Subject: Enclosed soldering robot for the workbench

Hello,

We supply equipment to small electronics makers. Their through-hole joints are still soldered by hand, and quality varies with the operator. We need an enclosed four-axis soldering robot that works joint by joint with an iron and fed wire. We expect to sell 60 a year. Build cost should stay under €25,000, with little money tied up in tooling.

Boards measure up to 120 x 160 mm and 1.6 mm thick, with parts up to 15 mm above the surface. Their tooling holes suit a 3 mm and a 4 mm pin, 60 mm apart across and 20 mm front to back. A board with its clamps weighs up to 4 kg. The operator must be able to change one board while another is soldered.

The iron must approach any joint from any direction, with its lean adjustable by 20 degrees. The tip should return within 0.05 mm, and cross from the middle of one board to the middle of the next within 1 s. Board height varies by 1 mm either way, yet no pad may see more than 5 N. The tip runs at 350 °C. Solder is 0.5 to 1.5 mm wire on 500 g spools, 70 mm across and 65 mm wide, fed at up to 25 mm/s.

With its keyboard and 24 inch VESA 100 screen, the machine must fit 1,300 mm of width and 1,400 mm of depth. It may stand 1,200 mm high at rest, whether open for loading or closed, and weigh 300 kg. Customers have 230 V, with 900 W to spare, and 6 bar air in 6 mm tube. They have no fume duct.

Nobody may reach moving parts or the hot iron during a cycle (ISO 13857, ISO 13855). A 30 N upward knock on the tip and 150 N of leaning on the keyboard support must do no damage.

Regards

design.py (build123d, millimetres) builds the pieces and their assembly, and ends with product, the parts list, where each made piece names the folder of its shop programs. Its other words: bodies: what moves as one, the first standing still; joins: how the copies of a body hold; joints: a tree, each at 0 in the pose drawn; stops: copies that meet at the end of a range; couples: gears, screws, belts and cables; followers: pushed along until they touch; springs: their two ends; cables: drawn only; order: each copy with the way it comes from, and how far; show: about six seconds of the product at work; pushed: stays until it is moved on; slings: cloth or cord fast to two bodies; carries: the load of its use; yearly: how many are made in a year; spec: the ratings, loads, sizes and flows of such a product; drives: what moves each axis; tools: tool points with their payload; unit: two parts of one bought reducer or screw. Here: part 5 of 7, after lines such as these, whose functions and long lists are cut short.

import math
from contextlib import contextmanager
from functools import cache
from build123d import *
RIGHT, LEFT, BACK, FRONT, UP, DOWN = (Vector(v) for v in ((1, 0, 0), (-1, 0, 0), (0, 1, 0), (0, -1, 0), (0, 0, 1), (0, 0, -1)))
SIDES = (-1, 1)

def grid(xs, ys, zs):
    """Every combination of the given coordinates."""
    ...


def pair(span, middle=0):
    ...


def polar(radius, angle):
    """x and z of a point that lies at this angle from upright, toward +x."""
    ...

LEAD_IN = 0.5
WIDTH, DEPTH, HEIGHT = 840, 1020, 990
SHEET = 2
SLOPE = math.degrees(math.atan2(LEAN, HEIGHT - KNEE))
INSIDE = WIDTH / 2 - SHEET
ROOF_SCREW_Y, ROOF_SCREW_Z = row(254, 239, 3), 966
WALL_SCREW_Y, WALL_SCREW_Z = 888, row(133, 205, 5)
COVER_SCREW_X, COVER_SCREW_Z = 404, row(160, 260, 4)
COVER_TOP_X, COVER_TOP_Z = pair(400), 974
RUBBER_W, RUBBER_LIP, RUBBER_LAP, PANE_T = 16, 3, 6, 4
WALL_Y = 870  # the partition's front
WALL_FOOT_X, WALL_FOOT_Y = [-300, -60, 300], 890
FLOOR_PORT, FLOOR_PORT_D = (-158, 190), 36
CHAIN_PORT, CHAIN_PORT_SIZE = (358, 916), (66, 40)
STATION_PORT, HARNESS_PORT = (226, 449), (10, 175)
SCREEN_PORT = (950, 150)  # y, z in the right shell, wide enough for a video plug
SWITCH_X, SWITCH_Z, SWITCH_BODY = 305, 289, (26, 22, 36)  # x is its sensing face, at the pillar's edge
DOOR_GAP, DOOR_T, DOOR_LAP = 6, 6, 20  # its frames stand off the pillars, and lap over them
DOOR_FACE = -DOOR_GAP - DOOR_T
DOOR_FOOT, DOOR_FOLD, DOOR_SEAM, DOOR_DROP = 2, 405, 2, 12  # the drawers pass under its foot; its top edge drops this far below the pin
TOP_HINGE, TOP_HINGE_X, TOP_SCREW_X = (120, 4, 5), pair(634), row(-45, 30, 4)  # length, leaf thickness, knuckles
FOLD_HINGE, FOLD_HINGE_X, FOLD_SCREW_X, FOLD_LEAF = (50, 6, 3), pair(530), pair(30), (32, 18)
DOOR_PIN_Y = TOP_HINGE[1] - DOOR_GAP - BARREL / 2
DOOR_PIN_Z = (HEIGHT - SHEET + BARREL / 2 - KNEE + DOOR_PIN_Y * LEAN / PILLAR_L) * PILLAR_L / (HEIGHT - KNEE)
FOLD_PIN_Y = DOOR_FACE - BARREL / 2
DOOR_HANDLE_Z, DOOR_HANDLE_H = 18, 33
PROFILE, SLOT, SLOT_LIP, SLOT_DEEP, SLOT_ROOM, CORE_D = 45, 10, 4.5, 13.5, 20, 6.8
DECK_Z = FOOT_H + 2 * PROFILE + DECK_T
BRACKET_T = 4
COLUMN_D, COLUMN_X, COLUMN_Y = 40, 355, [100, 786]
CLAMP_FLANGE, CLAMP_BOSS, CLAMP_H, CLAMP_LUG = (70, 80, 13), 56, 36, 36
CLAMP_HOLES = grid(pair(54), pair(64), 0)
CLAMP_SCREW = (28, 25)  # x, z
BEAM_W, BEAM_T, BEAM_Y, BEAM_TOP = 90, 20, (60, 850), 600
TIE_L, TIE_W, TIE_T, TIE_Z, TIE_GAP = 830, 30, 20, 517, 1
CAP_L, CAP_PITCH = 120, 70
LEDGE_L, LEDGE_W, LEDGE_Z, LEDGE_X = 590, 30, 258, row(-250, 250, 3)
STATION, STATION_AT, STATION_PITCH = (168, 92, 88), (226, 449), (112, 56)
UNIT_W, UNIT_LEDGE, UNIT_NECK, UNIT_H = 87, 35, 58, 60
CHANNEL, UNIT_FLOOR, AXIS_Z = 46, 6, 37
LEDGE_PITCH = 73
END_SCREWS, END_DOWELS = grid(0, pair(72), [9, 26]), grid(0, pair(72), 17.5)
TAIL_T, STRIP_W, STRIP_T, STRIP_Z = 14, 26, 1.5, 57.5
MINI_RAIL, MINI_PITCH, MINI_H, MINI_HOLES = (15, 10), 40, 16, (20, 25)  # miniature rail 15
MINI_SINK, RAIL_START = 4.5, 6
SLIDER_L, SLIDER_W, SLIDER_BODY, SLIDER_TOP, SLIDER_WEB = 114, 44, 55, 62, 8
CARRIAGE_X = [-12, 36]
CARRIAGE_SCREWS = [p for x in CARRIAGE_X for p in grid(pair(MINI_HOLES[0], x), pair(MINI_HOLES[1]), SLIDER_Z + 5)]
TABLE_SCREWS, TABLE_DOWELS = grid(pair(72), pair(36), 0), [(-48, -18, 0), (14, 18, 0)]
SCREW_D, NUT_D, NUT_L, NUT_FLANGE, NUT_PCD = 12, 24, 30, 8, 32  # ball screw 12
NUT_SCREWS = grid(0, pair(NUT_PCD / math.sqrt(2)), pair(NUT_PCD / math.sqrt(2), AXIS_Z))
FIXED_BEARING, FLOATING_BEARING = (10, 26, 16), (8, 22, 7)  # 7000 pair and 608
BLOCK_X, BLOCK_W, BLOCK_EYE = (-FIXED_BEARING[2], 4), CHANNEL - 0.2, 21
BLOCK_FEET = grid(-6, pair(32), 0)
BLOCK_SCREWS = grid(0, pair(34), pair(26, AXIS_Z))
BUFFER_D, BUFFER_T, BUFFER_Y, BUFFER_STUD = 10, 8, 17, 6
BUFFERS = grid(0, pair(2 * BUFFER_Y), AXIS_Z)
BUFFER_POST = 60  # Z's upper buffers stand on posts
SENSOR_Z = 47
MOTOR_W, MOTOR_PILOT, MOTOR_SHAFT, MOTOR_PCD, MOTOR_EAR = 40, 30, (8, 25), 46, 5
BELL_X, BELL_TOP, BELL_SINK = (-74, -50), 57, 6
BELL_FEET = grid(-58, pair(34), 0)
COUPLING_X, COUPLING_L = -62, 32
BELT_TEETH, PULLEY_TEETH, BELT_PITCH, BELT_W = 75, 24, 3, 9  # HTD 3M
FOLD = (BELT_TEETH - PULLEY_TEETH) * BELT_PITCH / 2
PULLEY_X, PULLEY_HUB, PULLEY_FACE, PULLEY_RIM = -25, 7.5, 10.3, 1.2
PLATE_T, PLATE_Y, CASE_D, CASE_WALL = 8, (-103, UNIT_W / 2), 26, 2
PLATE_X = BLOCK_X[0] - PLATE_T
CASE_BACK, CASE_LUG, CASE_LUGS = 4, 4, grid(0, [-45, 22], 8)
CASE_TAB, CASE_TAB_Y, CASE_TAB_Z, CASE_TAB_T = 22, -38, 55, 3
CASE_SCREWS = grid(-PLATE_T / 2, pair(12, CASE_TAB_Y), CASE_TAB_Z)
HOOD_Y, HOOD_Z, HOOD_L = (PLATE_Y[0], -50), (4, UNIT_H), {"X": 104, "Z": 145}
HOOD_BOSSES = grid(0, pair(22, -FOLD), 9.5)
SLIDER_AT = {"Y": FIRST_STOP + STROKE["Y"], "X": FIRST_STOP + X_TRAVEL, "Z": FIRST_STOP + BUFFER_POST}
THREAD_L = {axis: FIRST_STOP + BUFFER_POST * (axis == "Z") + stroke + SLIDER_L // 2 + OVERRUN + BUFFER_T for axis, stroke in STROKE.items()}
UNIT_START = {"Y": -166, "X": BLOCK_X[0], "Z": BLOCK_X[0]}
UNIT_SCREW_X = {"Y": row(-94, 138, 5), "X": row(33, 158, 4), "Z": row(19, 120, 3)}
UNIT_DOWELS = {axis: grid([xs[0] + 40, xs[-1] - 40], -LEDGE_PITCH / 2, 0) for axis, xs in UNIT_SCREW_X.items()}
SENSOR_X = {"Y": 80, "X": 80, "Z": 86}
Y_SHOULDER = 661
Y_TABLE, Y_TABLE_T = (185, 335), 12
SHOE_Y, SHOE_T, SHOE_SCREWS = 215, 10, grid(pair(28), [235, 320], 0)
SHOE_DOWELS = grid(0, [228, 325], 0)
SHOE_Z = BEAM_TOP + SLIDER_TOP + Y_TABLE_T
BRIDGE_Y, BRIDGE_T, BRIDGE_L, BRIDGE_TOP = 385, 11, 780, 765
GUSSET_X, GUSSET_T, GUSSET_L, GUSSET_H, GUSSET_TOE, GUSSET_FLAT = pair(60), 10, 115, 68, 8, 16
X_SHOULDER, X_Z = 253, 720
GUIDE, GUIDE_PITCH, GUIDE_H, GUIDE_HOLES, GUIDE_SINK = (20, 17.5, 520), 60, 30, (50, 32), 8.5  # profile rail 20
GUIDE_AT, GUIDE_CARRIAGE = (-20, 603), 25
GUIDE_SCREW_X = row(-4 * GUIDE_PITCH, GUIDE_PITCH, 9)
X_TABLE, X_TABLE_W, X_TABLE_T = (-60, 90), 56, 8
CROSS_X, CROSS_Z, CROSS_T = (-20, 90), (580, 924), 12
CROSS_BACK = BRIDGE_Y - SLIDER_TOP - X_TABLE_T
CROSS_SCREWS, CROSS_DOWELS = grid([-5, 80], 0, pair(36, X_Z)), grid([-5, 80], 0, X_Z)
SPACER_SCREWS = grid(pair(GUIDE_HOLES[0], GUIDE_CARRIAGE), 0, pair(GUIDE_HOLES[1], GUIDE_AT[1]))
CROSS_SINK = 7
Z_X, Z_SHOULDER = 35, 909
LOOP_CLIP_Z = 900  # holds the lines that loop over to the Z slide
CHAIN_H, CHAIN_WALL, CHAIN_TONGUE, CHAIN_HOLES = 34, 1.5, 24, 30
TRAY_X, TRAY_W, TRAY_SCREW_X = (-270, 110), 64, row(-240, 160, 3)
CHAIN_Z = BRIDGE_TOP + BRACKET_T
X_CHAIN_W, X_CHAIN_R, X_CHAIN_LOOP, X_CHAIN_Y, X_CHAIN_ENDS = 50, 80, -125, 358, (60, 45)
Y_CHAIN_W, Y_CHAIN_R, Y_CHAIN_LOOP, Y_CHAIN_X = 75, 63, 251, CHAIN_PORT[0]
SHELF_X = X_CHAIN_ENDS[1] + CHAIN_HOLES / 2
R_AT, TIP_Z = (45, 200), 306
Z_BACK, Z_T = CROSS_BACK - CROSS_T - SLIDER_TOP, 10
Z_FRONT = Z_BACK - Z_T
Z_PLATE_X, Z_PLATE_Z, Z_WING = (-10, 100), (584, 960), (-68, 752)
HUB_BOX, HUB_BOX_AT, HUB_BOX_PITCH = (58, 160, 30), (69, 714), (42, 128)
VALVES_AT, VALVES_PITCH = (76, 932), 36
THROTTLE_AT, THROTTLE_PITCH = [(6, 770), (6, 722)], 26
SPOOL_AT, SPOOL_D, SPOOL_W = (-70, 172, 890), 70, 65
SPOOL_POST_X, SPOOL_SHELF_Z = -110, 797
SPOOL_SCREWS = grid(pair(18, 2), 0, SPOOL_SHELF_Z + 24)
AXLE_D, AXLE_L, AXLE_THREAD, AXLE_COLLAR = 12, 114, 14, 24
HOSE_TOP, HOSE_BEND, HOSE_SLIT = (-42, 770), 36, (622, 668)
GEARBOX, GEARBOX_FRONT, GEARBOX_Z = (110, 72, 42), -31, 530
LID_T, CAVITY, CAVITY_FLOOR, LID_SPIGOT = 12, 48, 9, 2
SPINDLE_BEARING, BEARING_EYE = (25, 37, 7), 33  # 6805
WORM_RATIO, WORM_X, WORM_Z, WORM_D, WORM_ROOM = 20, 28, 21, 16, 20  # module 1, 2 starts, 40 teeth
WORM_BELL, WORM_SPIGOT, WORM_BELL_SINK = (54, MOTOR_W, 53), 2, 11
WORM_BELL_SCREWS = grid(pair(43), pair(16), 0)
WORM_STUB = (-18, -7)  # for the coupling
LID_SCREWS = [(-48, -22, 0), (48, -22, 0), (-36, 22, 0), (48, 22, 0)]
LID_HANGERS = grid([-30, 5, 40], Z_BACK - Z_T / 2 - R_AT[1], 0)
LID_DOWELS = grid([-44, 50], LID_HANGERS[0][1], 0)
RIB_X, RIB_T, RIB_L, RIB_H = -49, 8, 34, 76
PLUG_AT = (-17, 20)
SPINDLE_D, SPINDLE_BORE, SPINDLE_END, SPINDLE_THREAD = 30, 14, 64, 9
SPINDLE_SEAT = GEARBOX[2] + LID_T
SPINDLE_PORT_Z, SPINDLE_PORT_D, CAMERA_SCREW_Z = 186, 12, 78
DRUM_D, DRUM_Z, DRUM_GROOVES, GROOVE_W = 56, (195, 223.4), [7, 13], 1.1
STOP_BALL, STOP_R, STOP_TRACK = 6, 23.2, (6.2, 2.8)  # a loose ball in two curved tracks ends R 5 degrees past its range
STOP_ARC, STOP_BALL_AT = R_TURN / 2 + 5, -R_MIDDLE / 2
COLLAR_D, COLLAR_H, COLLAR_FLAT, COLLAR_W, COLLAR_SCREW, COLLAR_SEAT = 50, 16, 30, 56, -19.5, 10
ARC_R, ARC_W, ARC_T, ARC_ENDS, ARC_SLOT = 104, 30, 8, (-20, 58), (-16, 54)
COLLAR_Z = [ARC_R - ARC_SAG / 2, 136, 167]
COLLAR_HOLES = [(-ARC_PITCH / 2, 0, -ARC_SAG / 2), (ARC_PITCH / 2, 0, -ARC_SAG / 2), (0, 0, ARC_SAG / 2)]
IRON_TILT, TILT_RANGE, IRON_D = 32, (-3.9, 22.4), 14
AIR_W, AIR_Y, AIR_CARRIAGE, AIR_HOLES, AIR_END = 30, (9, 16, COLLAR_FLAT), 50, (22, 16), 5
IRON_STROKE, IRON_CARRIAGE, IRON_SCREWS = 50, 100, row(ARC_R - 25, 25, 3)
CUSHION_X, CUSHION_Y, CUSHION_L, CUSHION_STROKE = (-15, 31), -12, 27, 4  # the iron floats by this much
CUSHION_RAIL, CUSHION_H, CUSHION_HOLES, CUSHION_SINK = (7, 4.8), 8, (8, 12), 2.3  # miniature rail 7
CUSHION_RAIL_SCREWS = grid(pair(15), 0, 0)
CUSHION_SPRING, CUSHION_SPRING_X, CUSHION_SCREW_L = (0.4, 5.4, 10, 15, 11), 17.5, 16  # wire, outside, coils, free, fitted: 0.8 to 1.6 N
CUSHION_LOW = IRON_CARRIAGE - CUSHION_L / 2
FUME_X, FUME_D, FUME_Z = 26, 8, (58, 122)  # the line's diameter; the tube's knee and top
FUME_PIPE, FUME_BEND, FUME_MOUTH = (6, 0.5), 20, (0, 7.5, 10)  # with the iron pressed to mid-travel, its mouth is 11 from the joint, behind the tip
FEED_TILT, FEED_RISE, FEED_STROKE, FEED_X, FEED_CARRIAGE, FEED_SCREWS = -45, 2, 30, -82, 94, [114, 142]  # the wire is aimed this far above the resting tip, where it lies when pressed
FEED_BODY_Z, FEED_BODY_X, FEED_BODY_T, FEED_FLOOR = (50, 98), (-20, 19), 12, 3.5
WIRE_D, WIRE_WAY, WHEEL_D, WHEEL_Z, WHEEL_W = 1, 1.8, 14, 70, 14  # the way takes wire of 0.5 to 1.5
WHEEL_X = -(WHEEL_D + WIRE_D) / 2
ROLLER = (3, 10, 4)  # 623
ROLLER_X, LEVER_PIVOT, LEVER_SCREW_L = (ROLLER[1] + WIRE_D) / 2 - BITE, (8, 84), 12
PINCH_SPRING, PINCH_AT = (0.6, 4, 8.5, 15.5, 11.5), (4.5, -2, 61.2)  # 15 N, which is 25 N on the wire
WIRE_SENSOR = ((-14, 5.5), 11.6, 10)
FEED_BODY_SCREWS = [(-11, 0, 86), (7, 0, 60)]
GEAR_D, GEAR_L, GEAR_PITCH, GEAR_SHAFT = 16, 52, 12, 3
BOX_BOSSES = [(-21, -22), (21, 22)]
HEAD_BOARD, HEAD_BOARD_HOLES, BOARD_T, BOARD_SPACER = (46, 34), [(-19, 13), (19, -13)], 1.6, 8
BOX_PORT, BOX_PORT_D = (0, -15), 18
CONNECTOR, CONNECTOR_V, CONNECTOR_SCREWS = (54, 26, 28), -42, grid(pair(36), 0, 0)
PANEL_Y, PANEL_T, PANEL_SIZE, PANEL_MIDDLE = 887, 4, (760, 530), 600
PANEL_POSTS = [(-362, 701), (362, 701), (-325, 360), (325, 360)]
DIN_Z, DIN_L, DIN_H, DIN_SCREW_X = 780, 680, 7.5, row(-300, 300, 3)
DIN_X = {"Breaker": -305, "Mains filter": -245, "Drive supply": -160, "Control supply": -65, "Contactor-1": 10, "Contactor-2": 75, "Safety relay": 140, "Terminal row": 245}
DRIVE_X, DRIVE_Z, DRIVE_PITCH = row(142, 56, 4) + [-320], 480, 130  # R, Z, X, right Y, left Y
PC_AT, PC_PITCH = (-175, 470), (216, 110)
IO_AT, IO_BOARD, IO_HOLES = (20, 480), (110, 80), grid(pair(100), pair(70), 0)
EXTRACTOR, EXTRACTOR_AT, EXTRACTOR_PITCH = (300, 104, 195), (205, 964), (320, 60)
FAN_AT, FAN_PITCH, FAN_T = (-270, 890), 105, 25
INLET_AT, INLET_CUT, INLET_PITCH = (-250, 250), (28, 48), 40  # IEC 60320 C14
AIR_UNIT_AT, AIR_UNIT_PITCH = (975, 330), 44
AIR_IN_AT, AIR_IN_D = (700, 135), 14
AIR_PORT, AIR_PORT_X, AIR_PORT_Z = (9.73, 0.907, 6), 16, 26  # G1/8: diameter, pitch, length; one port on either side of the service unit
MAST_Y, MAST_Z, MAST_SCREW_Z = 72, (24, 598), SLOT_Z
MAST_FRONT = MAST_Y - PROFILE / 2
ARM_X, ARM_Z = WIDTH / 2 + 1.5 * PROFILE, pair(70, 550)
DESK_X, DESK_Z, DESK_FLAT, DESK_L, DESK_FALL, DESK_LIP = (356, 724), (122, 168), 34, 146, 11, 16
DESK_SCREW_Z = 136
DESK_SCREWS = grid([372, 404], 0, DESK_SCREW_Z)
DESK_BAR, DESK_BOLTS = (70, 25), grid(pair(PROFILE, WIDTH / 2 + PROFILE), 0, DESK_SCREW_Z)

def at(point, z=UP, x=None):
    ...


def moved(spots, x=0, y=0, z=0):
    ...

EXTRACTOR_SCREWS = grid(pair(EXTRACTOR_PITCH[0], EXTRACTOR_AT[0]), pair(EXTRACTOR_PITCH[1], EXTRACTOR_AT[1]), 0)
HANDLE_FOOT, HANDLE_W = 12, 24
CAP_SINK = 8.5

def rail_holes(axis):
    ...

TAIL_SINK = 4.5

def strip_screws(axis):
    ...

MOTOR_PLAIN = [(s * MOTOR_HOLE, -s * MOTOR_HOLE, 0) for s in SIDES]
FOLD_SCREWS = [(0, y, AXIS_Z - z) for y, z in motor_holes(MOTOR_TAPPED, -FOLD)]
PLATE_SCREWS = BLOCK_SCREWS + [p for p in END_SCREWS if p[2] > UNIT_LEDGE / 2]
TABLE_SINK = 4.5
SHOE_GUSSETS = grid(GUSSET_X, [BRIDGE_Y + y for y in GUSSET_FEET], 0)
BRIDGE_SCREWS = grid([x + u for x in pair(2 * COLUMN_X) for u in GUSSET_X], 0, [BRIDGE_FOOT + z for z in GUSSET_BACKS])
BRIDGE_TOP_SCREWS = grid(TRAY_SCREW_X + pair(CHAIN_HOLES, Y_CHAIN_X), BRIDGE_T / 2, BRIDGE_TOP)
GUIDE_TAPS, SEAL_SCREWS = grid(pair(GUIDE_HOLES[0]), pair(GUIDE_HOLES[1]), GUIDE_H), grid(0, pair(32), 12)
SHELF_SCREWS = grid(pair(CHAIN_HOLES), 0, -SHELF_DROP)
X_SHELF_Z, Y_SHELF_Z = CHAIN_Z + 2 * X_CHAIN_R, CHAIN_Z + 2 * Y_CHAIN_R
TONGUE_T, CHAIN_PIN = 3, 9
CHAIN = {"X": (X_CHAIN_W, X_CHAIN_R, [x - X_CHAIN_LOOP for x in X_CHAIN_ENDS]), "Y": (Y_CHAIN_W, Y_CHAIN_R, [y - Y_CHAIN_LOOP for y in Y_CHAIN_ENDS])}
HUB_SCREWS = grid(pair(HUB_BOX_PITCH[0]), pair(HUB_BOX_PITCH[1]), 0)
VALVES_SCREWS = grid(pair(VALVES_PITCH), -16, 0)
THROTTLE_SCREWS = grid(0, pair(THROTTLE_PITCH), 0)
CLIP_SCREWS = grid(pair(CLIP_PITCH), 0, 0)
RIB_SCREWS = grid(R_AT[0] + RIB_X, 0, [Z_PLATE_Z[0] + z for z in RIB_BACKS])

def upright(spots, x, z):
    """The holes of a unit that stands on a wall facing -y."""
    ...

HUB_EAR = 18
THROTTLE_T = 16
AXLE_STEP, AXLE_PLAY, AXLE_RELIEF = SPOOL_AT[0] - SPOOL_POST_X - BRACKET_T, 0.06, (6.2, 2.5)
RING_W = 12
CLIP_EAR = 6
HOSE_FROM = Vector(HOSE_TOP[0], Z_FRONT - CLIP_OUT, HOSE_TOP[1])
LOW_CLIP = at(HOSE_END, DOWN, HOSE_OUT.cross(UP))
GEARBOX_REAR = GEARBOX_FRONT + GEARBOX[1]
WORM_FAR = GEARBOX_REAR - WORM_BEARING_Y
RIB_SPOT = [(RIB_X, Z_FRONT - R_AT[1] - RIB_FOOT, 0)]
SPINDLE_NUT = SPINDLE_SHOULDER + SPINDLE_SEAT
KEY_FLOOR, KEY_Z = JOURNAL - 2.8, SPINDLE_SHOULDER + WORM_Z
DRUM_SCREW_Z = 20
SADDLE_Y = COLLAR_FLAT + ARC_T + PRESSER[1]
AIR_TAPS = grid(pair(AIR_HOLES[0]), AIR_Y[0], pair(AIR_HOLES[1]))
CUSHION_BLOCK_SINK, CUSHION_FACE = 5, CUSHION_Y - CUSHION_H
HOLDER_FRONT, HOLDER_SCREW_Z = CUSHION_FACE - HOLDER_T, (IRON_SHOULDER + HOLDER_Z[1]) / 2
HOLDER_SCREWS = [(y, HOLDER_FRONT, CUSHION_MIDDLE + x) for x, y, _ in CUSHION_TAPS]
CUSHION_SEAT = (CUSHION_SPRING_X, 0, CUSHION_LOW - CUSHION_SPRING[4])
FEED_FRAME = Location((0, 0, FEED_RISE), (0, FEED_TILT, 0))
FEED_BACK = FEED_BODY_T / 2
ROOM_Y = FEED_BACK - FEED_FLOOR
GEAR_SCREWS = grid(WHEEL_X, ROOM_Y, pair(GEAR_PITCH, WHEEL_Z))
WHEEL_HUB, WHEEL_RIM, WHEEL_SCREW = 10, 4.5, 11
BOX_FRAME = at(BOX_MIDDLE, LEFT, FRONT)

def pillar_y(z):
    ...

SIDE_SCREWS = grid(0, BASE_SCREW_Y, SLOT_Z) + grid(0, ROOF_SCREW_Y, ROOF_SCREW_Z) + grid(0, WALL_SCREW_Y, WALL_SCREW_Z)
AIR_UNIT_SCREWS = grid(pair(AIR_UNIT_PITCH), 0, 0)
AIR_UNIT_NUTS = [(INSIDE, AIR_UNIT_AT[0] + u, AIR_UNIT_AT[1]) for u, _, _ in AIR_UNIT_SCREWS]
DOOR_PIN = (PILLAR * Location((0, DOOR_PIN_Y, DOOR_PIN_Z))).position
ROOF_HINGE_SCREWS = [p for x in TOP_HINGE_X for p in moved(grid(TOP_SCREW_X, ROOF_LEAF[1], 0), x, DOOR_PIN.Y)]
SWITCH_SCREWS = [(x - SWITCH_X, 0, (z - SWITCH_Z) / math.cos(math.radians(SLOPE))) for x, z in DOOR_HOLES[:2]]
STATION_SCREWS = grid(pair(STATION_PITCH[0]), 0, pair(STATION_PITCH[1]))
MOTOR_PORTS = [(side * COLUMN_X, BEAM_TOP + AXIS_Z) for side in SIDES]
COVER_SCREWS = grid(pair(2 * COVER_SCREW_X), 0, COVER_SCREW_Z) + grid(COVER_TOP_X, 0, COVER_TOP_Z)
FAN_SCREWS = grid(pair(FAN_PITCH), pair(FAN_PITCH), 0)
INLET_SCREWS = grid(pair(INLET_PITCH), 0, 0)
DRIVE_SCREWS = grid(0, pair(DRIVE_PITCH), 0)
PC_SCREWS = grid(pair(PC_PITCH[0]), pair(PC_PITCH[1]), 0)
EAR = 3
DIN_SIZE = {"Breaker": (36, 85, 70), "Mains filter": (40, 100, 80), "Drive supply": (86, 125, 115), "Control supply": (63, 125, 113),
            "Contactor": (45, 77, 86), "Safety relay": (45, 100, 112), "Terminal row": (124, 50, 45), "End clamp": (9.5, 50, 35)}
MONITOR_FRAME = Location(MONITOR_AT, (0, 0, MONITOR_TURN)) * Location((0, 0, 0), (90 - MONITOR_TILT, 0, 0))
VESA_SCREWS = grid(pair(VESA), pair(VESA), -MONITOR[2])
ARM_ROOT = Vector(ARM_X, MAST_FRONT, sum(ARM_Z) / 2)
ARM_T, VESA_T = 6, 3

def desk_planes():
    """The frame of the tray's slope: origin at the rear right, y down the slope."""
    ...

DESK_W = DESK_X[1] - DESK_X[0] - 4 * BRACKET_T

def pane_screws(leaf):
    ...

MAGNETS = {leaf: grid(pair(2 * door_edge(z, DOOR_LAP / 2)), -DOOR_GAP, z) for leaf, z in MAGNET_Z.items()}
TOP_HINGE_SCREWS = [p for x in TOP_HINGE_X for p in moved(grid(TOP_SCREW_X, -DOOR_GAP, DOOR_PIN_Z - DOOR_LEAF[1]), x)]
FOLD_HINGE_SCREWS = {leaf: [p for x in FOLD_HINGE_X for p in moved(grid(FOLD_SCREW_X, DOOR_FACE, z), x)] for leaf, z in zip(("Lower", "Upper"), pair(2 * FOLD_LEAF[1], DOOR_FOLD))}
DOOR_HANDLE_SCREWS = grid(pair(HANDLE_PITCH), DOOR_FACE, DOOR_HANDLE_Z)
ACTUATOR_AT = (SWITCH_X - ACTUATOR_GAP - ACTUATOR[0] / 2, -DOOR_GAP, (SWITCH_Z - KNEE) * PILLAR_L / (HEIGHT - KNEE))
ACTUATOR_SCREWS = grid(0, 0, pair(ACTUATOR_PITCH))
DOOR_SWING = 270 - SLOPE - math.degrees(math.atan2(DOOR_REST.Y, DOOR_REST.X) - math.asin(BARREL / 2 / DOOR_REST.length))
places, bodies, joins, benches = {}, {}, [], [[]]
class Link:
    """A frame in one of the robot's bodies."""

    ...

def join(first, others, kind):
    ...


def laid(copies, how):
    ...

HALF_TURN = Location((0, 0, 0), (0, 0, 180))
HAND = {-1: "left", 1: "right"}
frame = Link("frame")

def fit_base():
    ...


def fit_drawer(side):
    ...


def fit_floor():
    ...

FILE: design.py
def fit_portal(side):
    """Two columns and their beam; the clamps' lugs point inward."""
    x, inward, pinch = side * COLUMN_X, LEFT * side, [(CLAMP_SCREW[0], -CLAMP_LUG / 2, CLAMP_SCREW[1])]
    feet, heads = ([frame * at((x, y, z), way, inward) for y in COLUMN_Y] for z, way in ((DECK_Z, UP), (BEAM_TOP - BEAM_T, DOWN)))
    columns = []
    for foot in feet:
        clamp, = foot.fit("Column clamp", UP, 20)
        foot.screw("Cap", 6, 20, moved(CLAMP_HOLES, z=CLAMP_FLANGE[2]), DOWN)
        columns += foot.fit("Column", UP, CLAMP_H + 5)
        foot.screw("Cap", 6, 30, pinch, BACK)
        join(clamp, columns[-1], "clamp")
    with frame.bench(f"{HAND[side]} beam", UP * (CLAMP_H + 5)):
        beam, = frame.fit("Beam", UP, 20, (x, 0, BEAM_TOP))
        frame.dowels(beam, [(x + v, Y_SHOULDER - u, BEAM_TOP) for u, v, _ in UNIT_DOWELS["Y"]], UP)
        for head, column in zip(heads, columns):
            join(column, head.fit("Column clamp", UP, 20), "clamp")
            head.screw("Cap", 6, 25, moved(CLAMP_HOLES, z=CLAMP_FLANGE[2]), DOWN)
            head.screw("Cap", 6, 30, pinch, BACK)
    return columns[1]


def fit_tie(columns):
    tie = frame * (0, COLUMN_Y[1], TIE_Z)
    join(tie.fit("Tie bar", BACK, 30)[0], columns, "clamp")
    for x, column in zip(pair(2 * COLUMN_X), columns):
        join(column, tie.fit("Tie cap", FRONT, 30, (x, 0, 0)), "clamp")
        tie.screw("Cap", 8, 40, grid(pair(CAP_PITCH, x), CAP_SINK - TIE_GAP - TIE_W, TIE_T / 2), BACK)


def fit_motor(link, kind, turning, way):
    return link.put([link.place(f"Motor {kind}"), link.on(turning).place(f"Rotor {kind}")], way, MOTOR_SHAFT[1] + 5)


def fit_ball_screw(name, axis, unit, slider):
    """Screw, nut, slider and bearings. Gives the slider."""
    screw, nut = unit.on(f"{name} screw"), slider * (-SLIDER_L / 2, 0, 0)
    on_axis = lambda x, way=RIGHT: at((x, 0, AXIS_Z), way, BACK)
    shaft, _ = unit.put([screw.place(f"{axis} ball screw", on_axis(0)), nut.place(f"{axis} ball nut", on_axis(0))], UP, 50)
    body, = slider.fit("Slider", RIGHT, THREAD_L[axis])
    nut.screw("Button", 4, 16, moved(NUT_SCREWS, -NUT_FLANGE), RIGHT)
    with unit.bench(f"{name} bearing block", LEFT * 60):
        unit.fit("Bearing block", UP, 60)
        if axis == "Z":
            unit.drive("Buffer post", BUFFER_STUD, moved(BUFFERS, BLOCK_X[1]), LEFT)
        unit.drive("Buffer", BUFFER_STUD, moved(BUFFERS, BLOCK_X[1] + BUFFER_POST * (axis == "Z")), LEFT)
        unit.fit("Bearing shim", LEFT, 20, on_axis(0))
        unit.bearing("Fixed bearing", on_axis(BLOCK_X[0]), LEFT, 20, screw.body)
    screw.fit("Screw lock nut", LEFT, 35, on_axis(BLOCK_X[0], LEFT))
    join(shaft, unit.bearing("Floating bearing", on_axis(THREAD_L[axis]), RIGHT, 15, screw.body)[1], "press")
    join(shaft, screw.fit("Circlip", RIGHT, 5, on_axis(THREAD_L[axis] + FLOATING_BEARING[2] + 0.05)), "snap")
    if axis == "Y":
        unit.fit("Bearing cap", LEFT, 40)
        unit.screw("Cap", 4, 12, moved(BLOCK_SCREWS, PLATE_X + TAIL_SINK), RIGHT)
        join(shaft, screw.fit("Coupling", LEFT, 50, on_axis(COUPLING_X)), "clamp")
    return body


def last(name):
    return f"{name}-{len(places[name])}"


def fit_direct_drive(name, unit):
    """A Y motor stands in line with its screw."""
    motor = unit * at((BELL_X[0], 0, AXIS_Z), RIGHT, BACK)
    with unit.bench(f"{name} motor", LEFT * 20, UP * 70):
        unit.fit("Motor bell", LEFT, 40)
        join(last("Coupling"), fit_motor(motor, "100 W", f"{name} screw", DOWN)[1], "clamp")
        motor.screw("Cap", 4, 12, moved(MOTOR_PLAIN, z=-MOTOR_EAR), UP)
    unit.screw("Cap", 4, 50, moved(BELL_FEET, z=BELL_TOP - BELL_SINK), DOWN)
    head = unit * (UNIT_START["Y"], 0, 0) * HALF_TURN
    head.fit("Head plate", RIGHT, 20)
    head.screw("Cap", 4, 16, moved(END_SCREWS, TAIL_T - TAIL_SINK), LEFT)


def fit_belt_drive(axis, unit):
    """The motor lies beside the housing, folded back by a belt."""
    plate, turning = unit * (BLOCK_X[0], 0, 0), f"{axis} motor"
    plate.fit("Motor plate", LEFT, 40)
    unit.screw("Cap", 4, 16, moved(PLATE_SCREWS, PLATE_X), RIGHT)
    fit_motor(plate * at((0, -FOLD, AXIS_Z), LEFT, BACK), "100 W brake" if axis == "Z" else "100 W", turning, DOWN)
    unit.screw("Cap", 4, 12, moved(FOLD_SCREWS, PLATE_X), RIGHT)
    plate.fit(f"{axis} motor cover", RIGHT, HOOD_L[axis])
    plate.fit("Grommet", RIGHT, 8, at((HOOD_L[axis] - CASE_WALL / 2, -FOLD, AXIS_Z), RIGHT))
    unit.drive("Tapping screw", 16, moved(HOOD_BOSSES, PLATE_X), RIGHT)
    unit.fit("Belt back", LEFT, 10, (PLATE_X, 0, 0))
    unit.screw("Cap", 3, 10, moved(CASE_LUGS, PLATE_X - CASE_LUG), RIGHT)
    for body, y, phase in ((f"{axis} screw", 0, 180 / PULLEY_TEETH), (turning, -FOLD, 0)):
        pulley = unit.on(body) * at((PULLEY_X, y, AXIS_Z), LEFT, FRONT) * Location((0, 0, 0), (0, 0, phase))
        pulley.put([pulley.place("Pulley"), pulley.place("Pulley set screws")], UP, 25)
    laid([unit.place("Belt", at((PULLEY_X - PULLEY_HUB - PULLEY_RIM - PULLEY_FACE / 2, 0, AXIS_Z), LEFT, FRONT))], "wound")  # endless: it slides on together with both pulleys
    unit.fit("Belt case", UP, UNIT_H, (PLATE_X, 0, 0))
    plate.screw("Button", 3, 8, moved(CASE_SCREWS, z=CASE_TAB_T), DOWN)


def fit_unit(name, axis, unit, moving):
    """A linear unit, built aside, set on two dowels and screwed down by its ledges."""
    slider, end = unit.on(moving) * (SLIDER_AT[axis], 0, 0), THREAD_L[axis]
    with unit.bench(f"{name} unit", UP * 40):
        housing, = unit.fit(f"{axis} housing", UP, 70)
        unit.fit(f"{axis} rail", UP, 70, (0, 0, UNIT_FLOOR))
        unit.screw("Cap", 3, 10, grid(rail_holes(axis), 0, UNIT_FLOOR + MINI_RAIL[1] - MINI_SINK), DOWN)
        slider.fit("Carriage", RIGHT, end, *grid(CARRIAGE_X, 0, UNIT_FLOOR))
        with unit.bench(f"{name} screw", UP * 70):
            body = fit_ball_screw(name, axis, unit, slider)
        unit.screw("Countersunk", 4, 12, BLOCK_FEET, UP)
        unit.fit("Home switch", BACK, 10, at((SENSOR_X[axis], UNIT_NECK / 2, SENSOR_Z), BACK))
        slider.screw("Cap", 3, 8, CARRIAGE_SCREWS, DOWN)
        slider.dowels(body, moved(TABLE_DOWELS, z=SLIDER_TOP), UP)
        tail = unit * (end, 0, 0)
        tail.dowels(housing, END_DOWELS, RIGHT)
        with tail.bench(f"tail of the {name} unit", RIGHT * 20):
            tail.fit("End plate", RIGHT, 20)
            tail.drive("Buffer", BUFFER_STUD, BUFFERS, RIGHT)
        tail.screw("Cap", 4, 16, moved(END_SCREWS, TAIL_T - TAIL_SINK), LEFT)
        if axis == "Y":
            fit_direct_drive(name, unit)
        else:
            fit_belt_drive(axis, unit)
        unit.fit(f"{axis} strip", UP, 10)
        unit.screw("Button", 3, 6, strip_screws(axis), DOWN)
    unit.screw("Cap", 5, 45, grid(UNIT_SCREW_X[axis], pair(LEDGE_PITCH), UNIT_LEDGE), DOWN)
    return slider


bridge, cross, z_slide = Link("bridge"), Link("cross slide"), Link("Z slide")
UNIT = {**{f"{HAND[side]} Y": frame * at((side * COLUMN_X, Y_SHOULDER, BEAM_TOP), UP, FRONT) for side in SIDES},  # both are driven
        "X": bridge * at((X_SHOULDER, BRIDGE_Y, X_Z), FRONT, LEFT),
        "Z": cross * at((Z_X, CROSS_BACK - CROSS_T, Z_SHOULDER), FRONT, DOWN)}


def fit_table(slider, thickness, length):
    slider.screw("Cap", 4, length, moved(TABLE_SCREWS, z=SLIDER_TOP + thickness - TABLE_SINK), DOWN)


def fit_chain(axis, links, loop, lengths):
    """The end brackets are screwed down, and the end links snap over their pins."""
    _, r, ends = CHAIN[axis]
    brackets = []
    for link, x, z, length in zip(links, ends, (0, 2 * r), lengths):
        end = link * loop * (x, 0, z)
        brackets += end.fit(f"{axis} chain bracket", UP, 10)
        end.screw("Button", 4, length, grid(0, pair(CHAIN_HOLES), TONGUE_T), DOWN)
    join((links[0] * loop).fit(f"{axis} chain", LEFT, CHAIN_TONGUE + 10, (0, 0, r + CHAIN_H / 2))[0], brackets, "snap")


def fit_bridge():
    for side in SIDES:
        slider = fit_unit(f"{HAND[side]} Y", "Y", UNIT[f"{HAND[side]} Y"], "bridge")
        shoe = bridge * (side * COLUMN_X, 0, SHOE_Z)
        table, = shoe.fit("Y table", UP, 10, (0, 0, -Y_TABLE_T))
        fit_table(slider, Y_TABLE_T, 16)
        shoe.dowels(table, SHOE_DOWELS, UP)
        with shoe.bench(f"{HAND[side]} shoe", UP * 20):
            shoe.fit("Bridge shoe", UP, 10)
            shoe.fit("Gusset", UP, 10, *grid(GUSSET_X, BRIDGE_Y, SHOE_T))
            shoe.screw("Countersunk", 5, 20, SHOE_GUSSETS, UP)
        shoe.screw("Cap", 6, 20, moved(SHOE_SCREWS, z=SHOE_T), DOWN)
    face = bridge * (0, BRIDGE_Y, 0)
    rail = face * at((GUIDE_AT[0], 0, GUIDE_AT[1]), FRONT, RIGHT)
    carriage = rail.on(cross.body) * (GUIDE_CARRIAGE - GUIDE_AT[0], 0, 0)
    with face.bench("bridge", BACK * 20, UP * 200):
        beam, = face.fit("Bridge", UP, 200)
        UNIT["X"].dowels(beam, UNIT_DOWELS["X"], UP)
        rail.fit("Guide rail", UP, 20)
        rail.screw("Cap", 5, 20, grid(GUIDE_SCREW_X, 0, GUIDE[1] - GUIDE_SINK), DOWN)
        carriage.put([carriage.place("Guide carriage"), carriage.place("Guide seal"), carriage.place("Guide seal", HALF_TURN)], RIGHT, GUIDE[2] / 2 + 20)
        for side in SIDES:
            carriage.screw("Cap", 3, 12, moved(SEAL_SCREWS, 41 * side), LEFT * side)
    face.screw("Cap", 5, 20, moved(BRIDGE_SCREWS, y=BRIDGE_T), FRONT)
    slider = fit_unit("X", "X", UNIT["X"], cross.body)
    table, = cross.fit("X table", FRONT, 10, (0, CROSS_BACK, X_Z))
    fit_table(slider, X_TABLE_T, 12)
    cross.dowels(table, moved(CROSS_DOWELS, y=CROSS_BACK), FRONT)
    carriage.fit("Guide spacer", UP, 10, (0, 0, GUIDE_H))
    plate = cross * (0, CROSS_BACK - CROSS_T, 0)
    plate.fit("Cross plate", FRONT, 10)
    plate.screw("Cap", 5, 12, moved(CROSS_SCREWS, y=CROSS_SINK), BACK)
    plate.screw("Cap", 5, 50, moved(SPACER_SCREWS, y=CROSS_SINK), BACK)
    UNIT["Z"].dowels("Cross plate-1", UNIT_DOWELS["Z"], UP)
    clip = plate * at((CROSS_X[1], CROSS_T / 2, LOOP_CLIP_Z), RIGHT, UP)
    clip.fit("Loop clip", UP, 10)
    clip.screw("Cap", 4, 12, moved(CLIP_SCREWS, z=CLIP_EAR), DOWN)
    face.fit("X chain tray", UP, 10, (0, 0, BRIDGE_TOP))
    face.screw("Button", 4, 10, moved(BRIDGE_TOP_SCREWS[:len(TRAY_SCREW_X)], z=BRACKET_T), DOWN)
    shelf = cross * (SHELF_X, CROSS_BACK, X_SHELF_Z)
    shelf.fit("Chain shelf", BACK, 10)
    shelf.screw("Cap", 4, 12, moved(SHELF_SCREWS, y=BRACKET_T), FRONT)
    fit_chain("X", (bridge, cross), Location((X_CHAIN_LOOP, X_CHAIN_Y, CHAIN_Z)), (8, 8))


gearbox = z_slide * (*R_AT, GEARBOX_Z)
head = Link("spindle") * (*R_AT, TIP_Z)
R_WORM = gearbox * at((WORM_X, GEARBOX_REAR, WORM_Z), FRONT, RIGHT)
R_MOTOR = R_WORM * (0, 0, -WORM_BELL[2])


def fit_gearbox():
    """The worm goes in with both its bearings, before the wheel, and comes out the same way."""
    turning = R_WORM.on("worm")
    gearbox.fit("Rotary housing", UP, 50)
    R_WORM.fit("Bearing shim", DOWN, 22, (0, 0, WORM_SPIGOT + FIXED_BEARING[2]))
    with R_WORM.bench("worm", DOWN * 80):
        worm, = turning.fit("Worm", UP, 30)
        join(worm, R_WORM.bearing("Worm bearing", (0, 0, WORM_FAR), UP, 10, turning.body)[1], "press")
        R_WORM.bearing("Fixed bearing", (0, 0, WORM_SPIGOT), DOWN, 40, turning.body)
        turning.fit("Screw lock nut", DOWN, 25, at((0, 0, WORM_SPIGOT), DOWN))
        coupling, = turning.fit("Coupling", DOWN, 15, (0, 0, WORM_STUB[1] - LEAD_IN - COUPLING_L))
        join(worm, coupling, "clamp")
    R_WORM.fit("Worm bell", DOWN, 45)
    R_WORM.screw("Cap", 4, 50, moved(WORM_BELL_SCREWS, z=WORM_BELL_SINK - WORM_BELL[2]), UP)
    join(coupling, fit_motor(R_MOTOR, "50 W", turning.body, DOWN)[1], "clamp")
    R_MOTOR.screw("Cap", 4, 12, moved(MOTOR_PLAIN, z=-MOTOR_EAR), UP)
    with head.bench("spindle", DOWN * 80):
        head.fit("Spindle", UP, 50)
        gearbox.bearing("Spindle bearing", (0, 0, 0), UP, 70, head.body)
        head.fit("Spindle key", RIGHT, 10, (KEY_FLOOR, 0, KEY_Z))
    gearbox.on(head.body).fit("Worm wheel", UP, 70)  # the worm is turned to let its teeth in
    gearbox.fit("Grease plug", LEFT, 15, at((3 - GEARBOX[0] / 2, *PLUG_AT), LEFT))


def fit_z_slide():
    slider = fit_unit("Z", "Z", UNIT["Z"], z_slide.body)
    cross.fit("Motor plug", LEFT, 60, *Z_PLUGS)
    plate, lid = z_slide * (0, Z_FRONT, 0), gearbox * (0, 0, GEARBOX[2])
    with plate.bench("Z plate", FRONT * 100):
        plate.fit("Z plate", FRONT, 20)
        plate.fit("Rotary gusset", FRONT, 10, (R_AT[0] + RIB_X, 0, Z_PLATE_Z[0]))
        plate.screw("Cap", 4, 12, moved(RIB_SCREWS, y=Z_T - TABLE_SINK), FRONT)
        lid.dowels("Z plate-1", moved(LID_DOWELS, z=LID_T), DOWN)
        lid.fit("Rotary lid", DOWN, 10)
        lid.screw("Cap", 4, 16, moved(LID_HANGERS + RIB_SPOT, z=TABLE_SINK), UP)
        with gearbox.bench("rotary unit", DOWN * 30):
            fit_gearbox()
        lid.screw("Cap", 4, 16, moved(LID_SCREWS, z=LID_T - TABLE_SINK), DOWN)
        gearbox.bearing("Spindle bearing", (0, 0, SPINDLE_SEAT - SPINDLE_BEARING[2]), UP, 20, head.body)
        head.fit("Spindle lock nut", UP, 15, (0, 0, SPINDLE_NUT))
    fit_table(slider, Z_T, 12)
    for name, spots, d, length, holes, grip in (("Junction box", [HUB_BOX_AT], 4, 25, HUB_SCREWS, HUB_EAR), ("Valve block", [VALVES_AT], 4, 16, VALVES_SCREWS, 10),
                                                ("Flow control", THROTTLE_AT, 3, 20, THROTTLE_SCREWS, THROTTLE_T), ("Hose clip", [HOSE_TOP], 4, 12, CLIP_SCREWS, CLIP_EAR)):
        plate.fit(name, FRONT, 10, *[at((x, 0, z), FRONT, RIGHT) for x, z in spots])
        plate.screw("Cap", d, length, moved([p for spot in spots for p in upright(holes, *spot)], y=-grip), BACK)
    plate.fit("Spool bracket", FRONT, 10, (0, 0, SPOOL_SHELF_Z))
    plate.screw("Cap", 4, 12, moved(SPOOL_SCREWS, y=-BRACKET_T), BACK)
    axle = z_slide * at((SPOOL_POST_X + BRACKET_T, *SPOOL_AT[1:]), RIGHT, FRONT)
    spool, collar = axle.on("spool") * (0, 0, AXLE_STEP), axle * (0, 0, AXLE_STEP + SPOOL_W + 0.3)
    axle.fit("Spool axle", UP, AXLE_THREAD + 2)
    axle.fit("Axle nut", DOWN, AXLE_THREAD, at((0, 0, -BRACKET_T), DOWN))
    spool.put([spool.place("Spool"), spool.place("Solder", (0, 0, 3))], UP, AXLE_L - AXLE_STEP + 1)
    collar.fit("Spool collar", UP, 15)
    collar.drive("Thumb screw", 10, [((AXLE_D - AXLE_PLAY) / 2 + 10, 0, RING_W / 2)], LEFT)


carrier = head.on("iron carrier") * Location((0, 0, 0), (0, IRON_TILT, 0))
iron, floating, feeder = carrier.on("iron"), carrier.on("iron holder"), head.on("feeder") * FEED_FRAME
lever = feeder.on("pinch lever")
SWITCH_Y = AIR_Y[1] + 6


def switch_places(stroke):
    """Along an air slide, from its carriage's middle: out, and back."""
    return [-12, stroke + 12]


def fit_air_slide(tool, fixed, moving, stroke, turn, way, travel):
    switches = [fixed.place(f"{tool} slide switch", Location((0, SWITCH_Y, z), (0, 0, turn))) for z in switch_places(stroke)]
    fixed.put([fixed.place(f"{tool} slide"), fixed.on(moving).place(f"{tool} carriage"), *switches], way, travel)


def fit_iron():
    cushion = iron * (0, 0, IRON_CARRIAGE)
    rail = cushion * at((0, CUSHION_Y, 0), FRONT, UP)
    with carrier.bench("iron slide", FRONT * 60):
        fit_air_slide("Iron", cushion.on(carrier.body), iron.body, IRON_STROKE, 0, FRONT, 30)
        cushion.fit("Cushion block", FRONT, 10)
        cushion.screw("Cap", 3, 20, moved(AIR_TAPS, y=CUSHION_Y + CUSHION_BLOCK_SINK - AIR_Y[0]), BACK)
        rail.fit("Cushion rail", UP, 10)
        rail.screw("Cap", 2, 6, moved(CUSHION_RAIL_SCREWS, z=CUSHION_RAIL[1] - CUSHION_SINK), DOWN)
        rail.on(floating.body).fit("Cushion carriage", LEFT, CUSHION_L, (-CUSHION_STROKE / 2, 0, 0))
        with floating.bench("iron holder", FRONT * 40):
            floating.fit("Iron holder", FRONT, 10)
            floating.fit("Cushion spring", UP, 12, CUSHION_SEAT)
        floating.screw("Cap", 2, 6, HOLDER_SCREWS, BACK)
        iron.drive("Cushion screw", CUSHION_SCREW_L + 6, [(CUSHION_SPRING_X, 0, CUSHION_LOW)], UP)
        iron.fit("Fume tube", DOWN, 40)
        cushion.screw("Set", 4, 8, [(FUME_X, -FUME_PIPE[0] / 2 - 8, 0)], BACK)
        floating.put([floating.place(name) for name in ("Iron", "Iron tip", "Iron grip")], UP, 200)
        floating.screw("Set", 4, 16, [(0, 0.02 - IRON_D / 2 - 16, HOLDER_SCREW_Z)], BACK)
    carrier.fit("Slide saddle", BACK, 15)
    carrier.screw("Cap", 4, 20, grid(0, SADDLE_Y, IRON_SCREWS), FRONT)

def fit_feeder():
    plate, wheel = head.on(feeder.body), feeder.on("feed wheel")
    feeder.fit("Feeder body", FRONT, 20)
    motor = at((WHEEL_X, FEED_BACK, WHEEL_Z), FRONT, RIGHT)
    feeder.put([feeder.place("Feed motor", motor), wheel.place("Feed motor shaft", motor)], BACK, 25)
    feeder.screw("Countersunk", 2, 6, GEAR_SCREWS, BACK)
    wheel = wheel * at((WHEEL_X, WHEEL_RIM / 2, WHEEL_Z), FRONT, RIGHT)
    wheel.fit("Feed wheel", UP, 20)
    wheel.screw("Set", 3, 4, [(WHEEL_HUB / 2, 0, WHEEL_SCREW)], LEFT)
    with lever.bench("pinch lever", FRONT * 15):
        arm, = lever.fit("Pinch lever", FRONT, 15)
        inner, _ = lever.put([lever.place("Pinch roller inner ring", ROLLER_AT), feeder.on("pinch roller").place("Pinch roller outer ring", ROLLER_AT)], BACK, 10)
        join(lever.fit("Roller pin", FRONT, 12, ROLLER_AT)[0], [arm, inner], "press")
    feeder.drive("Lever screw", LEVER_SCREW_L + 3, [(LEVER_PIVOT[0], ROOM_Y, LEVER_PIVOT[1])], BACK)
    feeder.fit("Pinch spring", RIGHT, 16, at(PINCH_AT, RIGHT))
    feeder.screw("Set", 5, 8, moved([PINCH_AT], PINCH_SPRING[4] + 8), LEFT)  # short, to clear the lowest collar when the feeder is up
    feeder.fit("Pressure nut", RIGHT, 10, at((FEED_BODY_X[1], *PINCH_AT[1:]), RIGHT))
    with feeder.bench("nozzle", DOWN * 20):
        feeder.fit("Wire nozzle", DOWN, 10)
        feeder.fit("Nozzle nut", UP, 20, at((0, 0, FEED_BODY_Z[0]), DOWN))
    feeder.fit("Wire sensor", UP, 8, (0, 0, FEED_BODY_Z[1]))
    feeder.fit("Wire fitting", UP, 8, (0, 0, FEED_BODY_Z[1] + WIRE_SENSOR[2]))
    plate.fit("Feeder plate", BACK, GEAR_L + 5)
    feeder.screw("Countersunk", 3, 6, moved(FEED_BODY_SCREWS, y=AIR_Y[0]), FRONT)
    fit_air_slide("Feeder", head * (FEED_X, 0, FEED_CARRIAGE), plate.body, FEED_STROKE, 180, BACK, 10)
    plate.screw("Cap", 3, 8, moved(AIR_TAPS, FEED_X, FEED_BACK - AIR_Y[0], FEED_CARRIAGE), BACK)
    head.fit("Feeder arm", BACK, 10, (0, COLLAR_FLAT, 0))
    head.screw("Cap", 4, 16, grid(FEED_X, COLLAR_FLAT + ARC_T, FEED_SCREWS), FRONT)


ROLLER_AT = at((ROLLER_X, ROLLER[2] / 2, WHEEL_Z), FRONT)


def fit_board(link, name, holes):
    link.fit("Board spacer", UP, 5, *holes)
    link.fit(name, UP, 10, (0, 0, BOARD_SPACER))
    link.screw("Cap", 3, 6, moved(holes, z=BOARD_SPACER + BOARD_T), DOWN)


def fit_head():
    with head.bench("drum", DOWN * DRUM_Z[1]):
        head.fit("Spindle drum", DOWN, 10, (0, 0, DRUM_Z[0]))
        head.on("stop ball").fit("Stop ball", UP, 10, (*polar(STOP_R, -STOP_BALL_AT), DRUM_Z[1] - STOP_TRACK[1] + STOP_BALL / 2))
    head.screw("Set", 5, 12, [(0, SPINDLE_D / 2 - 0.01 + 12, DRUM_Z[0] + DRUM_SCREW_Z)], FRONT)
    for z in COLLAR_Z[::-1]:
        join("Spindle-1", head.fit("Tool collar", DOWN, z, (0, 0, z)), "clamp")
        head.screw("Cap", 4, 20, [(-COLLAR_SEAT, COLLAR_SCREW, z)], RIGHT)
    head.fit("Camera", DOWN, 62, (0, 0, SPINDLE_END))
    head.screw("Set", 4, 8, [(0, 0.02 - SPINDLE_BORE / 2 - 8, CAMERA_SCREW_Z)], BACK)
    head.fit("Curved arm", BACK, 10, (0, COLLAR_FLAT, 0))
    head.fit("Clamp plate", BACK, 10, (0, COLLAR_FLAT + ARC_T, COLLAR_Z[0]))
    head.screw("Cap", 5, 25, moved(COLLAR_HOLES, y=SADDLE_Y, z=COLLAR_Z[0]), FRONT)
    with head.bench("feeder", BACK * 5, LEFT * 120):
        fit_feeder()
    head.screw("Cap", 5, 16, moved(COLLAR_HOLES[:2], y=COLLAR_FLAT + ARC_T, z=COLLAR_Z[1]), FRONT)
    fit_iron()
    with head.bench("feeder box", BACK * 30):
        head.fit("Box bracket", BACK, 10)
        box = head * BOX_FRAME
        box.fit("Small grommet", DOWN, 8, at((*BOX_PORT, -BRACKET_T / 2), DOWN))
        fit_board(box, "Feeder board", [(*p, 0) for p in HEAD_BOARD_HOLES])
        box.fit("Box cover", UP, 30)
        box.drive("Short tapping screw", 13, [(*p, -BRACKET_T) for p in BOX_BOSSES], UP)
        box.fit("Head connector", UP, 10, (0, CONNECTOR_V, 0))
        box.screw("Button", 3, 8, moved(CONNECTOR_SCREWS, y=CONNECTOR_V, z=-BRACKET_T), UP)
        clip = head * LOW_CLIP
        clip.fit("Hose clip", UP, 10)
        clip.screw("Cap", 4, 10, moved(CLIP_SCREWS, z=CLIP_EAR), DOWN)
    head.screw("Cap", 5, 12, moved(COLLAR_HOLES[:2], y=COLLAR_FLAT + BRACKET_T, z=COLLAR_Z[2]), FRONT)
    join(laid([z_slide.place("Hose", HOSE_FROM)], "threaded")[0], ["Hose clip-1", "Hose clip-2"], "clamp")  # the clips spring round it


Y_PLUGS = grid(DRIVE_X[3:], PANEL_Y + PANEL_T + 40, DRIVE_Z + 92)
X_PLUG = (200, BRIDGE_Y + 90, X_Z + FOLD)
R_PLUG = (122, CROSS_BACK, GEARBOX_Z + WORM_Z)
Z_PLUGS = grid([-29, -46], CROSS_BACK + 7, 812)


def on_panel(x, z):
    return frame * at((x, PANEL_Y + PANEL_T, z), BACK, LEFT)


def fit_cabinet():
    wall = frame * (0, WALL_Y, 0)
    with wall.bench("partition", UP * 10, BACK * 300):
        partition, = wall.fit("Partition", BACK, 50)
        for side in SIDES:
            frame.clinch_nuts(6, partition, grid(side * (INSIDE - SHEET), WALL_SCREW_Y, WALL_SCREW_Z), LEFT * side)
        wall.clinch_nuts(4, partition, moved(SHELF_SCREWS, Y_CHAIN_X, SHEET, Y_SHELF_Z), BACK)
        frame.earth("Partition")
        wall.fit("Port grommet", FRONT, 8, (CHAIN_PORT[0], SHEET / 2, CHAIN_PORT[1]))
        wall.fit("Grommet", BACK, 8, *[at((x, SHEET / 2, z), BACK) for x, z in MOTOR_PORTS])
        wall.fit("Blind grommet", BACK, 8, at((FLOOR_PORT[0], SHEET / 2, FLOOR_PORT[1]), BACK))
        wall.fit("Large grommet", BACK, 8, at((HARNESS_PORT[0], SHEET / 2, HARNESS_PORT[1]), BACK))
        wall.fit("Rear rail", FRONT, 10, (0, 0, LEDGE_Z))
        wall.screw("Cap", 6, 12, grid(LEDGE_X, SHEET, LEDGE_Z), FRONT)
        station = wall * (STATION_AT[0], 0, STATION_AT[1])
        station.put([station.place("Soldering station"), station.place("Station display")], FRONT, 10)
        station.screw("Cap", 4, 8, moved(STATION_SCREWS, y=SHEET), FRONT)
        shelf = wall * (Y_CHAIN_X, 0, Y_SHELF_Z) * HALF_TURN
        shelf.fit("Chain shelf", BACK, 10)
        shelf.screw("Cap", 4, 8, moved(SHELF_SCREWS, y=BRACKET_T), FRONT)
        wall.fit("Panel spacer", BACK, 12, *[at((x, SHEET, z), BACK) for x, z in PANEL_POSTS])
        wall.fit("Panel nut", FRONT, 10, *[at((x, 0, z), FRONT) for x, z in PANEL_POSTS])
    frame.screw("Button", 6, 10, grid(WALL_FOOT_X, WALL_FOOT_Y, DECK_Z + SHEET), DOWN)
    bridge.fit("Y chain tray", UP, 10, (Y_CHAIN_X, 0, BRIDGE_TOP))
    fit_chain("Y", (bridge, frame), Location((Y_CHAIN_X, Y_CHAIN_LOOP, CHAIN_Z), (0, 0, 90)), (12, 8))
    frame.fit("Fume extractor", UP, 20, (*EXTRACTOR_AT, DECK_Z))
    frame.screw("Cap", 4, 10, moved(EXTRACTOR_SCREWS, z=DECK_Z + EAR), DOWN)
    with frame.bench("mounting plate", BACK * 150):
        frame.fit("Mounting plate", BACK, 10, (0, PANEL_Y, 0))
        frame.earth("Mounting plate")
        frame.fit("Plate grommet", FRONT, 8, *[at((x, PANEL_Y + PANEL_T / 2, z), FRONT) for x, z in (*MOTOR_PORTS, STATION_PORT)])
        rail, = on_panel(0, DIN_Z).fit("Mounting rail", UP, 10)
        on_panel(0, DIN_Z).screw("Button", 4, 6, grid(DIN_SCREW_X, 0, 1), DOWN)
        for copy, x in DIN_X.items():
            name = copy.split("-")[0]
            for stop in pair(DIN_SIZE[name][0] + DIN_SIZE["End clamp"][0], x):  # slid on from the rail's end
                join(rail, on_panel(stop, DIN_Z).fit("End clamp", LEFT, DIN_L / 2 + 10 - stop), "clamp")
            join(rail, on_panel(x, DIN_Z).fit(name, UP, 15), "snap")
        for name, spot, holes in [("Servo drive", (x, DRIVE_Z), DRIVE_SCREWS) for x in DRIVE_X] + [("Industrial PC", PC_AT, PC_SCREWS)]:
            on_panel(*spot).fit(name, UP, 10)
            on_panel(*spot).screw("Cap", 4, 8, moved(holes, z=EAR), DOWN)
        fit_board(on_panel(*IO_AT), "Interface board", IO_HOLES)
    frame.screw("Cap", 6, 12, [(x, PANEL_Y + PANEL_T, z) for x, z in PANEL_POSTS], FRONT)
    frame.fit("Motor plug", BACK, 130, *Y_PLUGS)
    bridge.fit("Motor plug", UP, 250, at(X_PLUG, RIGHT))
    z_slide.fit("Motor plug", RIGHT, 40, at(R_PLUG, BACK))


def fit_shell(side):
    wall = frame * (side * (INSIDE + SHEET / 2), 0, 0)
    with frame.bench(f"{HAND[side]} shell", RIGHT * side * 150):
        shell, = frame.fit(f"{HAND[side].title()} shell", RIGHT * side, 150)
        frame.clinch_nuts(4, shell, grid(side * COVER_SCREW_X, DEPTH - 2 * SHEET, COVER_SCREW_Z), FRONT)
        frame.earth(f"{HAND[side].title()} shell")
        rubber, = laid([wall.place("Window rubber")], "wound")  # pushed onto the sheet's edge all round
        join(rubber, wall.fit("Window", RIGHT * side, 10), "snap")  # the lip is drawn over the pane with a cord
        if side > 0:
            frame.clinch_nuts(6, shell, moved(DESK_SCREWS, y=SHEET), BACK)
            wall.fit("Large grommet", RIGHT, 10, at((0, *SCREEN_PORT), RIGHT))
            frame.clinch_nuts(4, shell, AIR_UNIT_NUTS, LEFT)
            service, air = (frame * at((WIDTH / 2, y, z), RIGHT, BACK) for y, z in (AIR_UNIT_AT, AIR_IN_AT))
            service.fit("Air service unit", UP, 10)
            service.screw("Cap", 4, 8, moved(AIR_UNIT_SCREWS, z=EAR), DOWN)
            for end in SIDES:
                service.drive("Port fitting", AIR_PORT[2], [(end * AIR_PORT_X, 0, AIR_PORT_Z)], LEFT * end)
            air.fit("Air inlet", UP, 18)
            air.fit("Air inlet nut", DOWN, 15, at((0, 0, -SHEET), DOWN, RIGHT))
            pillar = frame * Location((SWITCH_X, pillar_y(SWITCH_Z), SWITCH_Z), (-SLOPE, 0, 0))
            pillar.fit("Door switch", BACK, 10, (0, SHEET, 0))
            pillar.screw("Button", 3, 6, SWITCH_SCREWS, BACK)
    frame.drive("Shell screw", 12, moved([p for p in SIDE_SCREWS if side > 0 or p[2] != ROOF_SCREW_Z], side * WIDTH / 2), LEFT * side)


def fit_enclosure():
    fit_shell(-1)
    with frame.bench("roof", RIGHT * 60, UP * 60):
        roof, = frame.fit("Roof", UP, 50, (0, 0, HEIGHT - 2 * SHEET))
        for side in SIDES:
            frame.clinch_nuts(6, roof, grid(side * (INSIDE - SHEET), ROOF_SCREW_Y, ROOF_SCREW_Z), LEFT * side)
        frame.clinch_nuts(4, roof, grid(COVER_TOP_X, DEPTH - 2 * SHEET, COVER_TOP_Z), FRONT)
        with frame.bench("hinge plate", DOWN * 10, BACK * 30, DOWN * 60):  # in behind the header's return
            stiffener = frame.fit("Hinge plate", DOWN, 10, (0, 0, HEIGHT - 2 * SHEET))
        join(roof, stiffener, "glue")  # until the hinges' screws hold it
        frame.earth("Roof")
    frame.drive("Shell screw", 12, grid(-WIDTH / 2, ROOF_SCREW_Y, ROOF_SCREW_Z), RIGHT)
    fit_shell(1)
    with frame.bench("rear cover", BACK * 40):
        frame.fit("Rear cover", BACK, 10, (0, DEPTH - SHEET, 0))
        frame.earth("Rear cover")
        fan, inlet = (frame * at((x, DEPTH, z), BACK, LEFT) for x, z in (FAN_AT, INLET_AT))
        inside = at((0, 0, -SHEET), DOWN, RIGHT)
        fan.fit("Fan", DOWN, 10, inside)
        fan.screw("Button", 4, 35, FAN_SCREWS, DOWN)
        fan.fit("Fan nut", DOWN, 10, *[at(p, DOWN) for p in moved(FAN_SCREWS, z=-SHEET - FAN_T)])
        inlet.fit("Mains inlet", UP, 30)
        inlet.screw("Button", 3, 10, moved(INLET_SCREWS, z=EAR), DOWN)
        inlet.fit("Inlet nut", DOWN, 8, *[at(p, DOWN, BACK) for p in moved(INLET_SCREWS, z=-SHEET)])
    frame.screw("Button", 4, 8, moved(COVER_SCREWS, y=DEPTH), FRONT)


def fit_desk():
    frame.fit("Keyboard tray", FRONT, 10)
    frame.drive("Shell screw", 12, moved(DESK_SCREWS, y=-BRACKET_T), BACK)
    with frame.bench("mast", RIGHT * 20):
        frame.fit("Mast", RIGHT, 20, (WIDTH / 2 + PROFILE, MAST_Y, 0))
        frame.slot_nuts(6, moved(DESK_BOLTS, y=MAST_FRONT), FRONT, DOWN, DESK_SCREW_Z)
    frame.screw("Cap", 8, 90, grid(WIDTH / 2 + 2 * PROFILE - SLOT_DEEP, MAST_Y, MAST_SCREW_Z), LEFT)
    frame.fit("Tray spacer", DOWN, 30, (WIDTH / 2 + PROFILE, 0, DESK_SCREW_Z))
    frame.screw("Cap", 6, 65, moved(DESK_BOLTS, y=-BRACKET_T), BACK)
    monitor = frame * MONITOR_FRAME
    with frame.bench("monitor", UP * 110):
        frame.fit("Monitor mount", FRONT, 10, ARM_ROOT)
        frame.screw("Cap", 6, 16, grid(ARM_X, ARM_ROOT.Y - ARM_T, ARM_Z), BACK)
        frame.fit("Slot nut M6", BACK, 10, *[at(p, FRONT, UP) for p in grid(ARM_X, ARM_ROOT.Y + SLOT_LIP, ARM_Z)])
        monitor.put([monitor.place(name) for name in ("Monitor", "Screen", "Monitor trim")], UP, 10)
        monitor.screw("Cap", 4, 10, moved(VESA_SCREWS, z=-VESA_T), UP)
    desk = frame * desk_planes()
    join("Keyboard tray-1", desk.fit("Keyboard", UP, 30, Location((DESK_W / 2, DESK_L, BRACKET_T)) * HALF_TURN), "rests")


door = Link("upper leaf", Location(DOOR_PIN, (-SLOPE - DOOR_SWING, 0, 0)) * Location((0, -DOOR_PIN_Y, -DOOR_PIN_Z)))
flap = door.on("lower leaf")


def fit_leaf(link, leaf):
    link.fit(f"{leaf} door frame", BACK, 20)
    link.fit(f"{leaf} door pane", BACK, 10, (0, -DOOR_GAP, 0))
    link.drive("Pane screw", 10, moved(pane_screws(leaf), y=PANE_T - DOOR_GAP), FRONT)  # set dry
    link.drive("Door magnet", DOOR_T, MAGNETS[leaf], FRONT)


def fit_door():
    """The top hinges go onto the roof first; the door is built aside, and slid in under their moving leaves."""
    for x in TOP_HINGE_X:
        frame.put([frame.place("Top hinge fixed leaf", (x, DOOR_PIN.Y, DOOR_PIN.Z)), door.place("Top hinge moving leaf", at((x, DOOR_PIN_Y, DOOR_PIN_Z), FRONT, LEFT))], UP, 10)
    frame.screw("Button", 4, 10, moved(ROOF_HINGE_SCREWS, z=HEIGHT - SHEET + TOP_HINGE[1]), DOWN)
    with door.bench("door", DOWN * 50, BACK * 60):
        fit_leaf(door, "Upper")
        for x in FOLD_HINGE_X:
            pin = (x, FOLD_PIN_Y, DOOR_FOLD)
            door.put([door.place("Fold hinge fixed leaf", at(pin, FRONT, RIGHT)), flap.place("Fold hinge moving leaf", at(pin, FRONT, LEFT))], FRONT, 10)
        door.screw("Countersunk", 5, 12, moved(FOLD_HINGE_SCREWS["Upper"], y=-FOLD_HINGE[1]), BACK)
        with flap.bench("lower leaf", BACK * 30):
            fit_leaf(flap, "Lower")
            flap.fit("Door actuator", BACK, 10, ACTUATOR_AT)
            flap.screw("Button", 3, 10, moved(ACTUATOR_SCREWS, ACTUATOR_AT[0], DOOR_FACE, ACTUATOR_AT[2]), BACK)
            flap.fit("Door handle", FRONT, 20, (0, DOOR_FACE, DOOR_HANDLE_Z))
            flap.screw("Cap", 5, 20, moved(DOOR_HANDLE_SCREWS, y=-HANDLE_FOOT), BACK)
        flap.screw("Countersunk", 5, 12, moved(FOLD_HINGE_SCREWS["Lower"], y=-FOLD_HINGE[1]), BACK)
    door.screw("Button", 4, 10, moved(TOP_HINGE_SCREWS, y=TOP_HINGE[1]), FRONT)


fit_base()
for side in SIDES:
    fit_drawer(side)
fit_floor()
fit_tie([fit_portal(side) for side in SIDES])
fit_bridge()
fit_z_slide()
fit_head()
fit_cabinet()
fit_enclosure()
fit_desk()
fit_door()


# Cables and tubes: each is laid through corners, which are rounded

cables = []
DARK, LIGHT, RED, WHITE, PALE, EARTH = "black rubber", "#8d8d8d plastic", "#8e2424 plastic", "#d9d9d6 plastic", "#bcd9e2 plastic", "#9db82c plastic"
SIGNAL = "#d8b62a plastic"
SWEEP = 100  # the radius of a free loop, as far as it has room


def via(link, *corners, r=0):
    return [(link.body, Vector(link.point(p)), r) for p in corners]
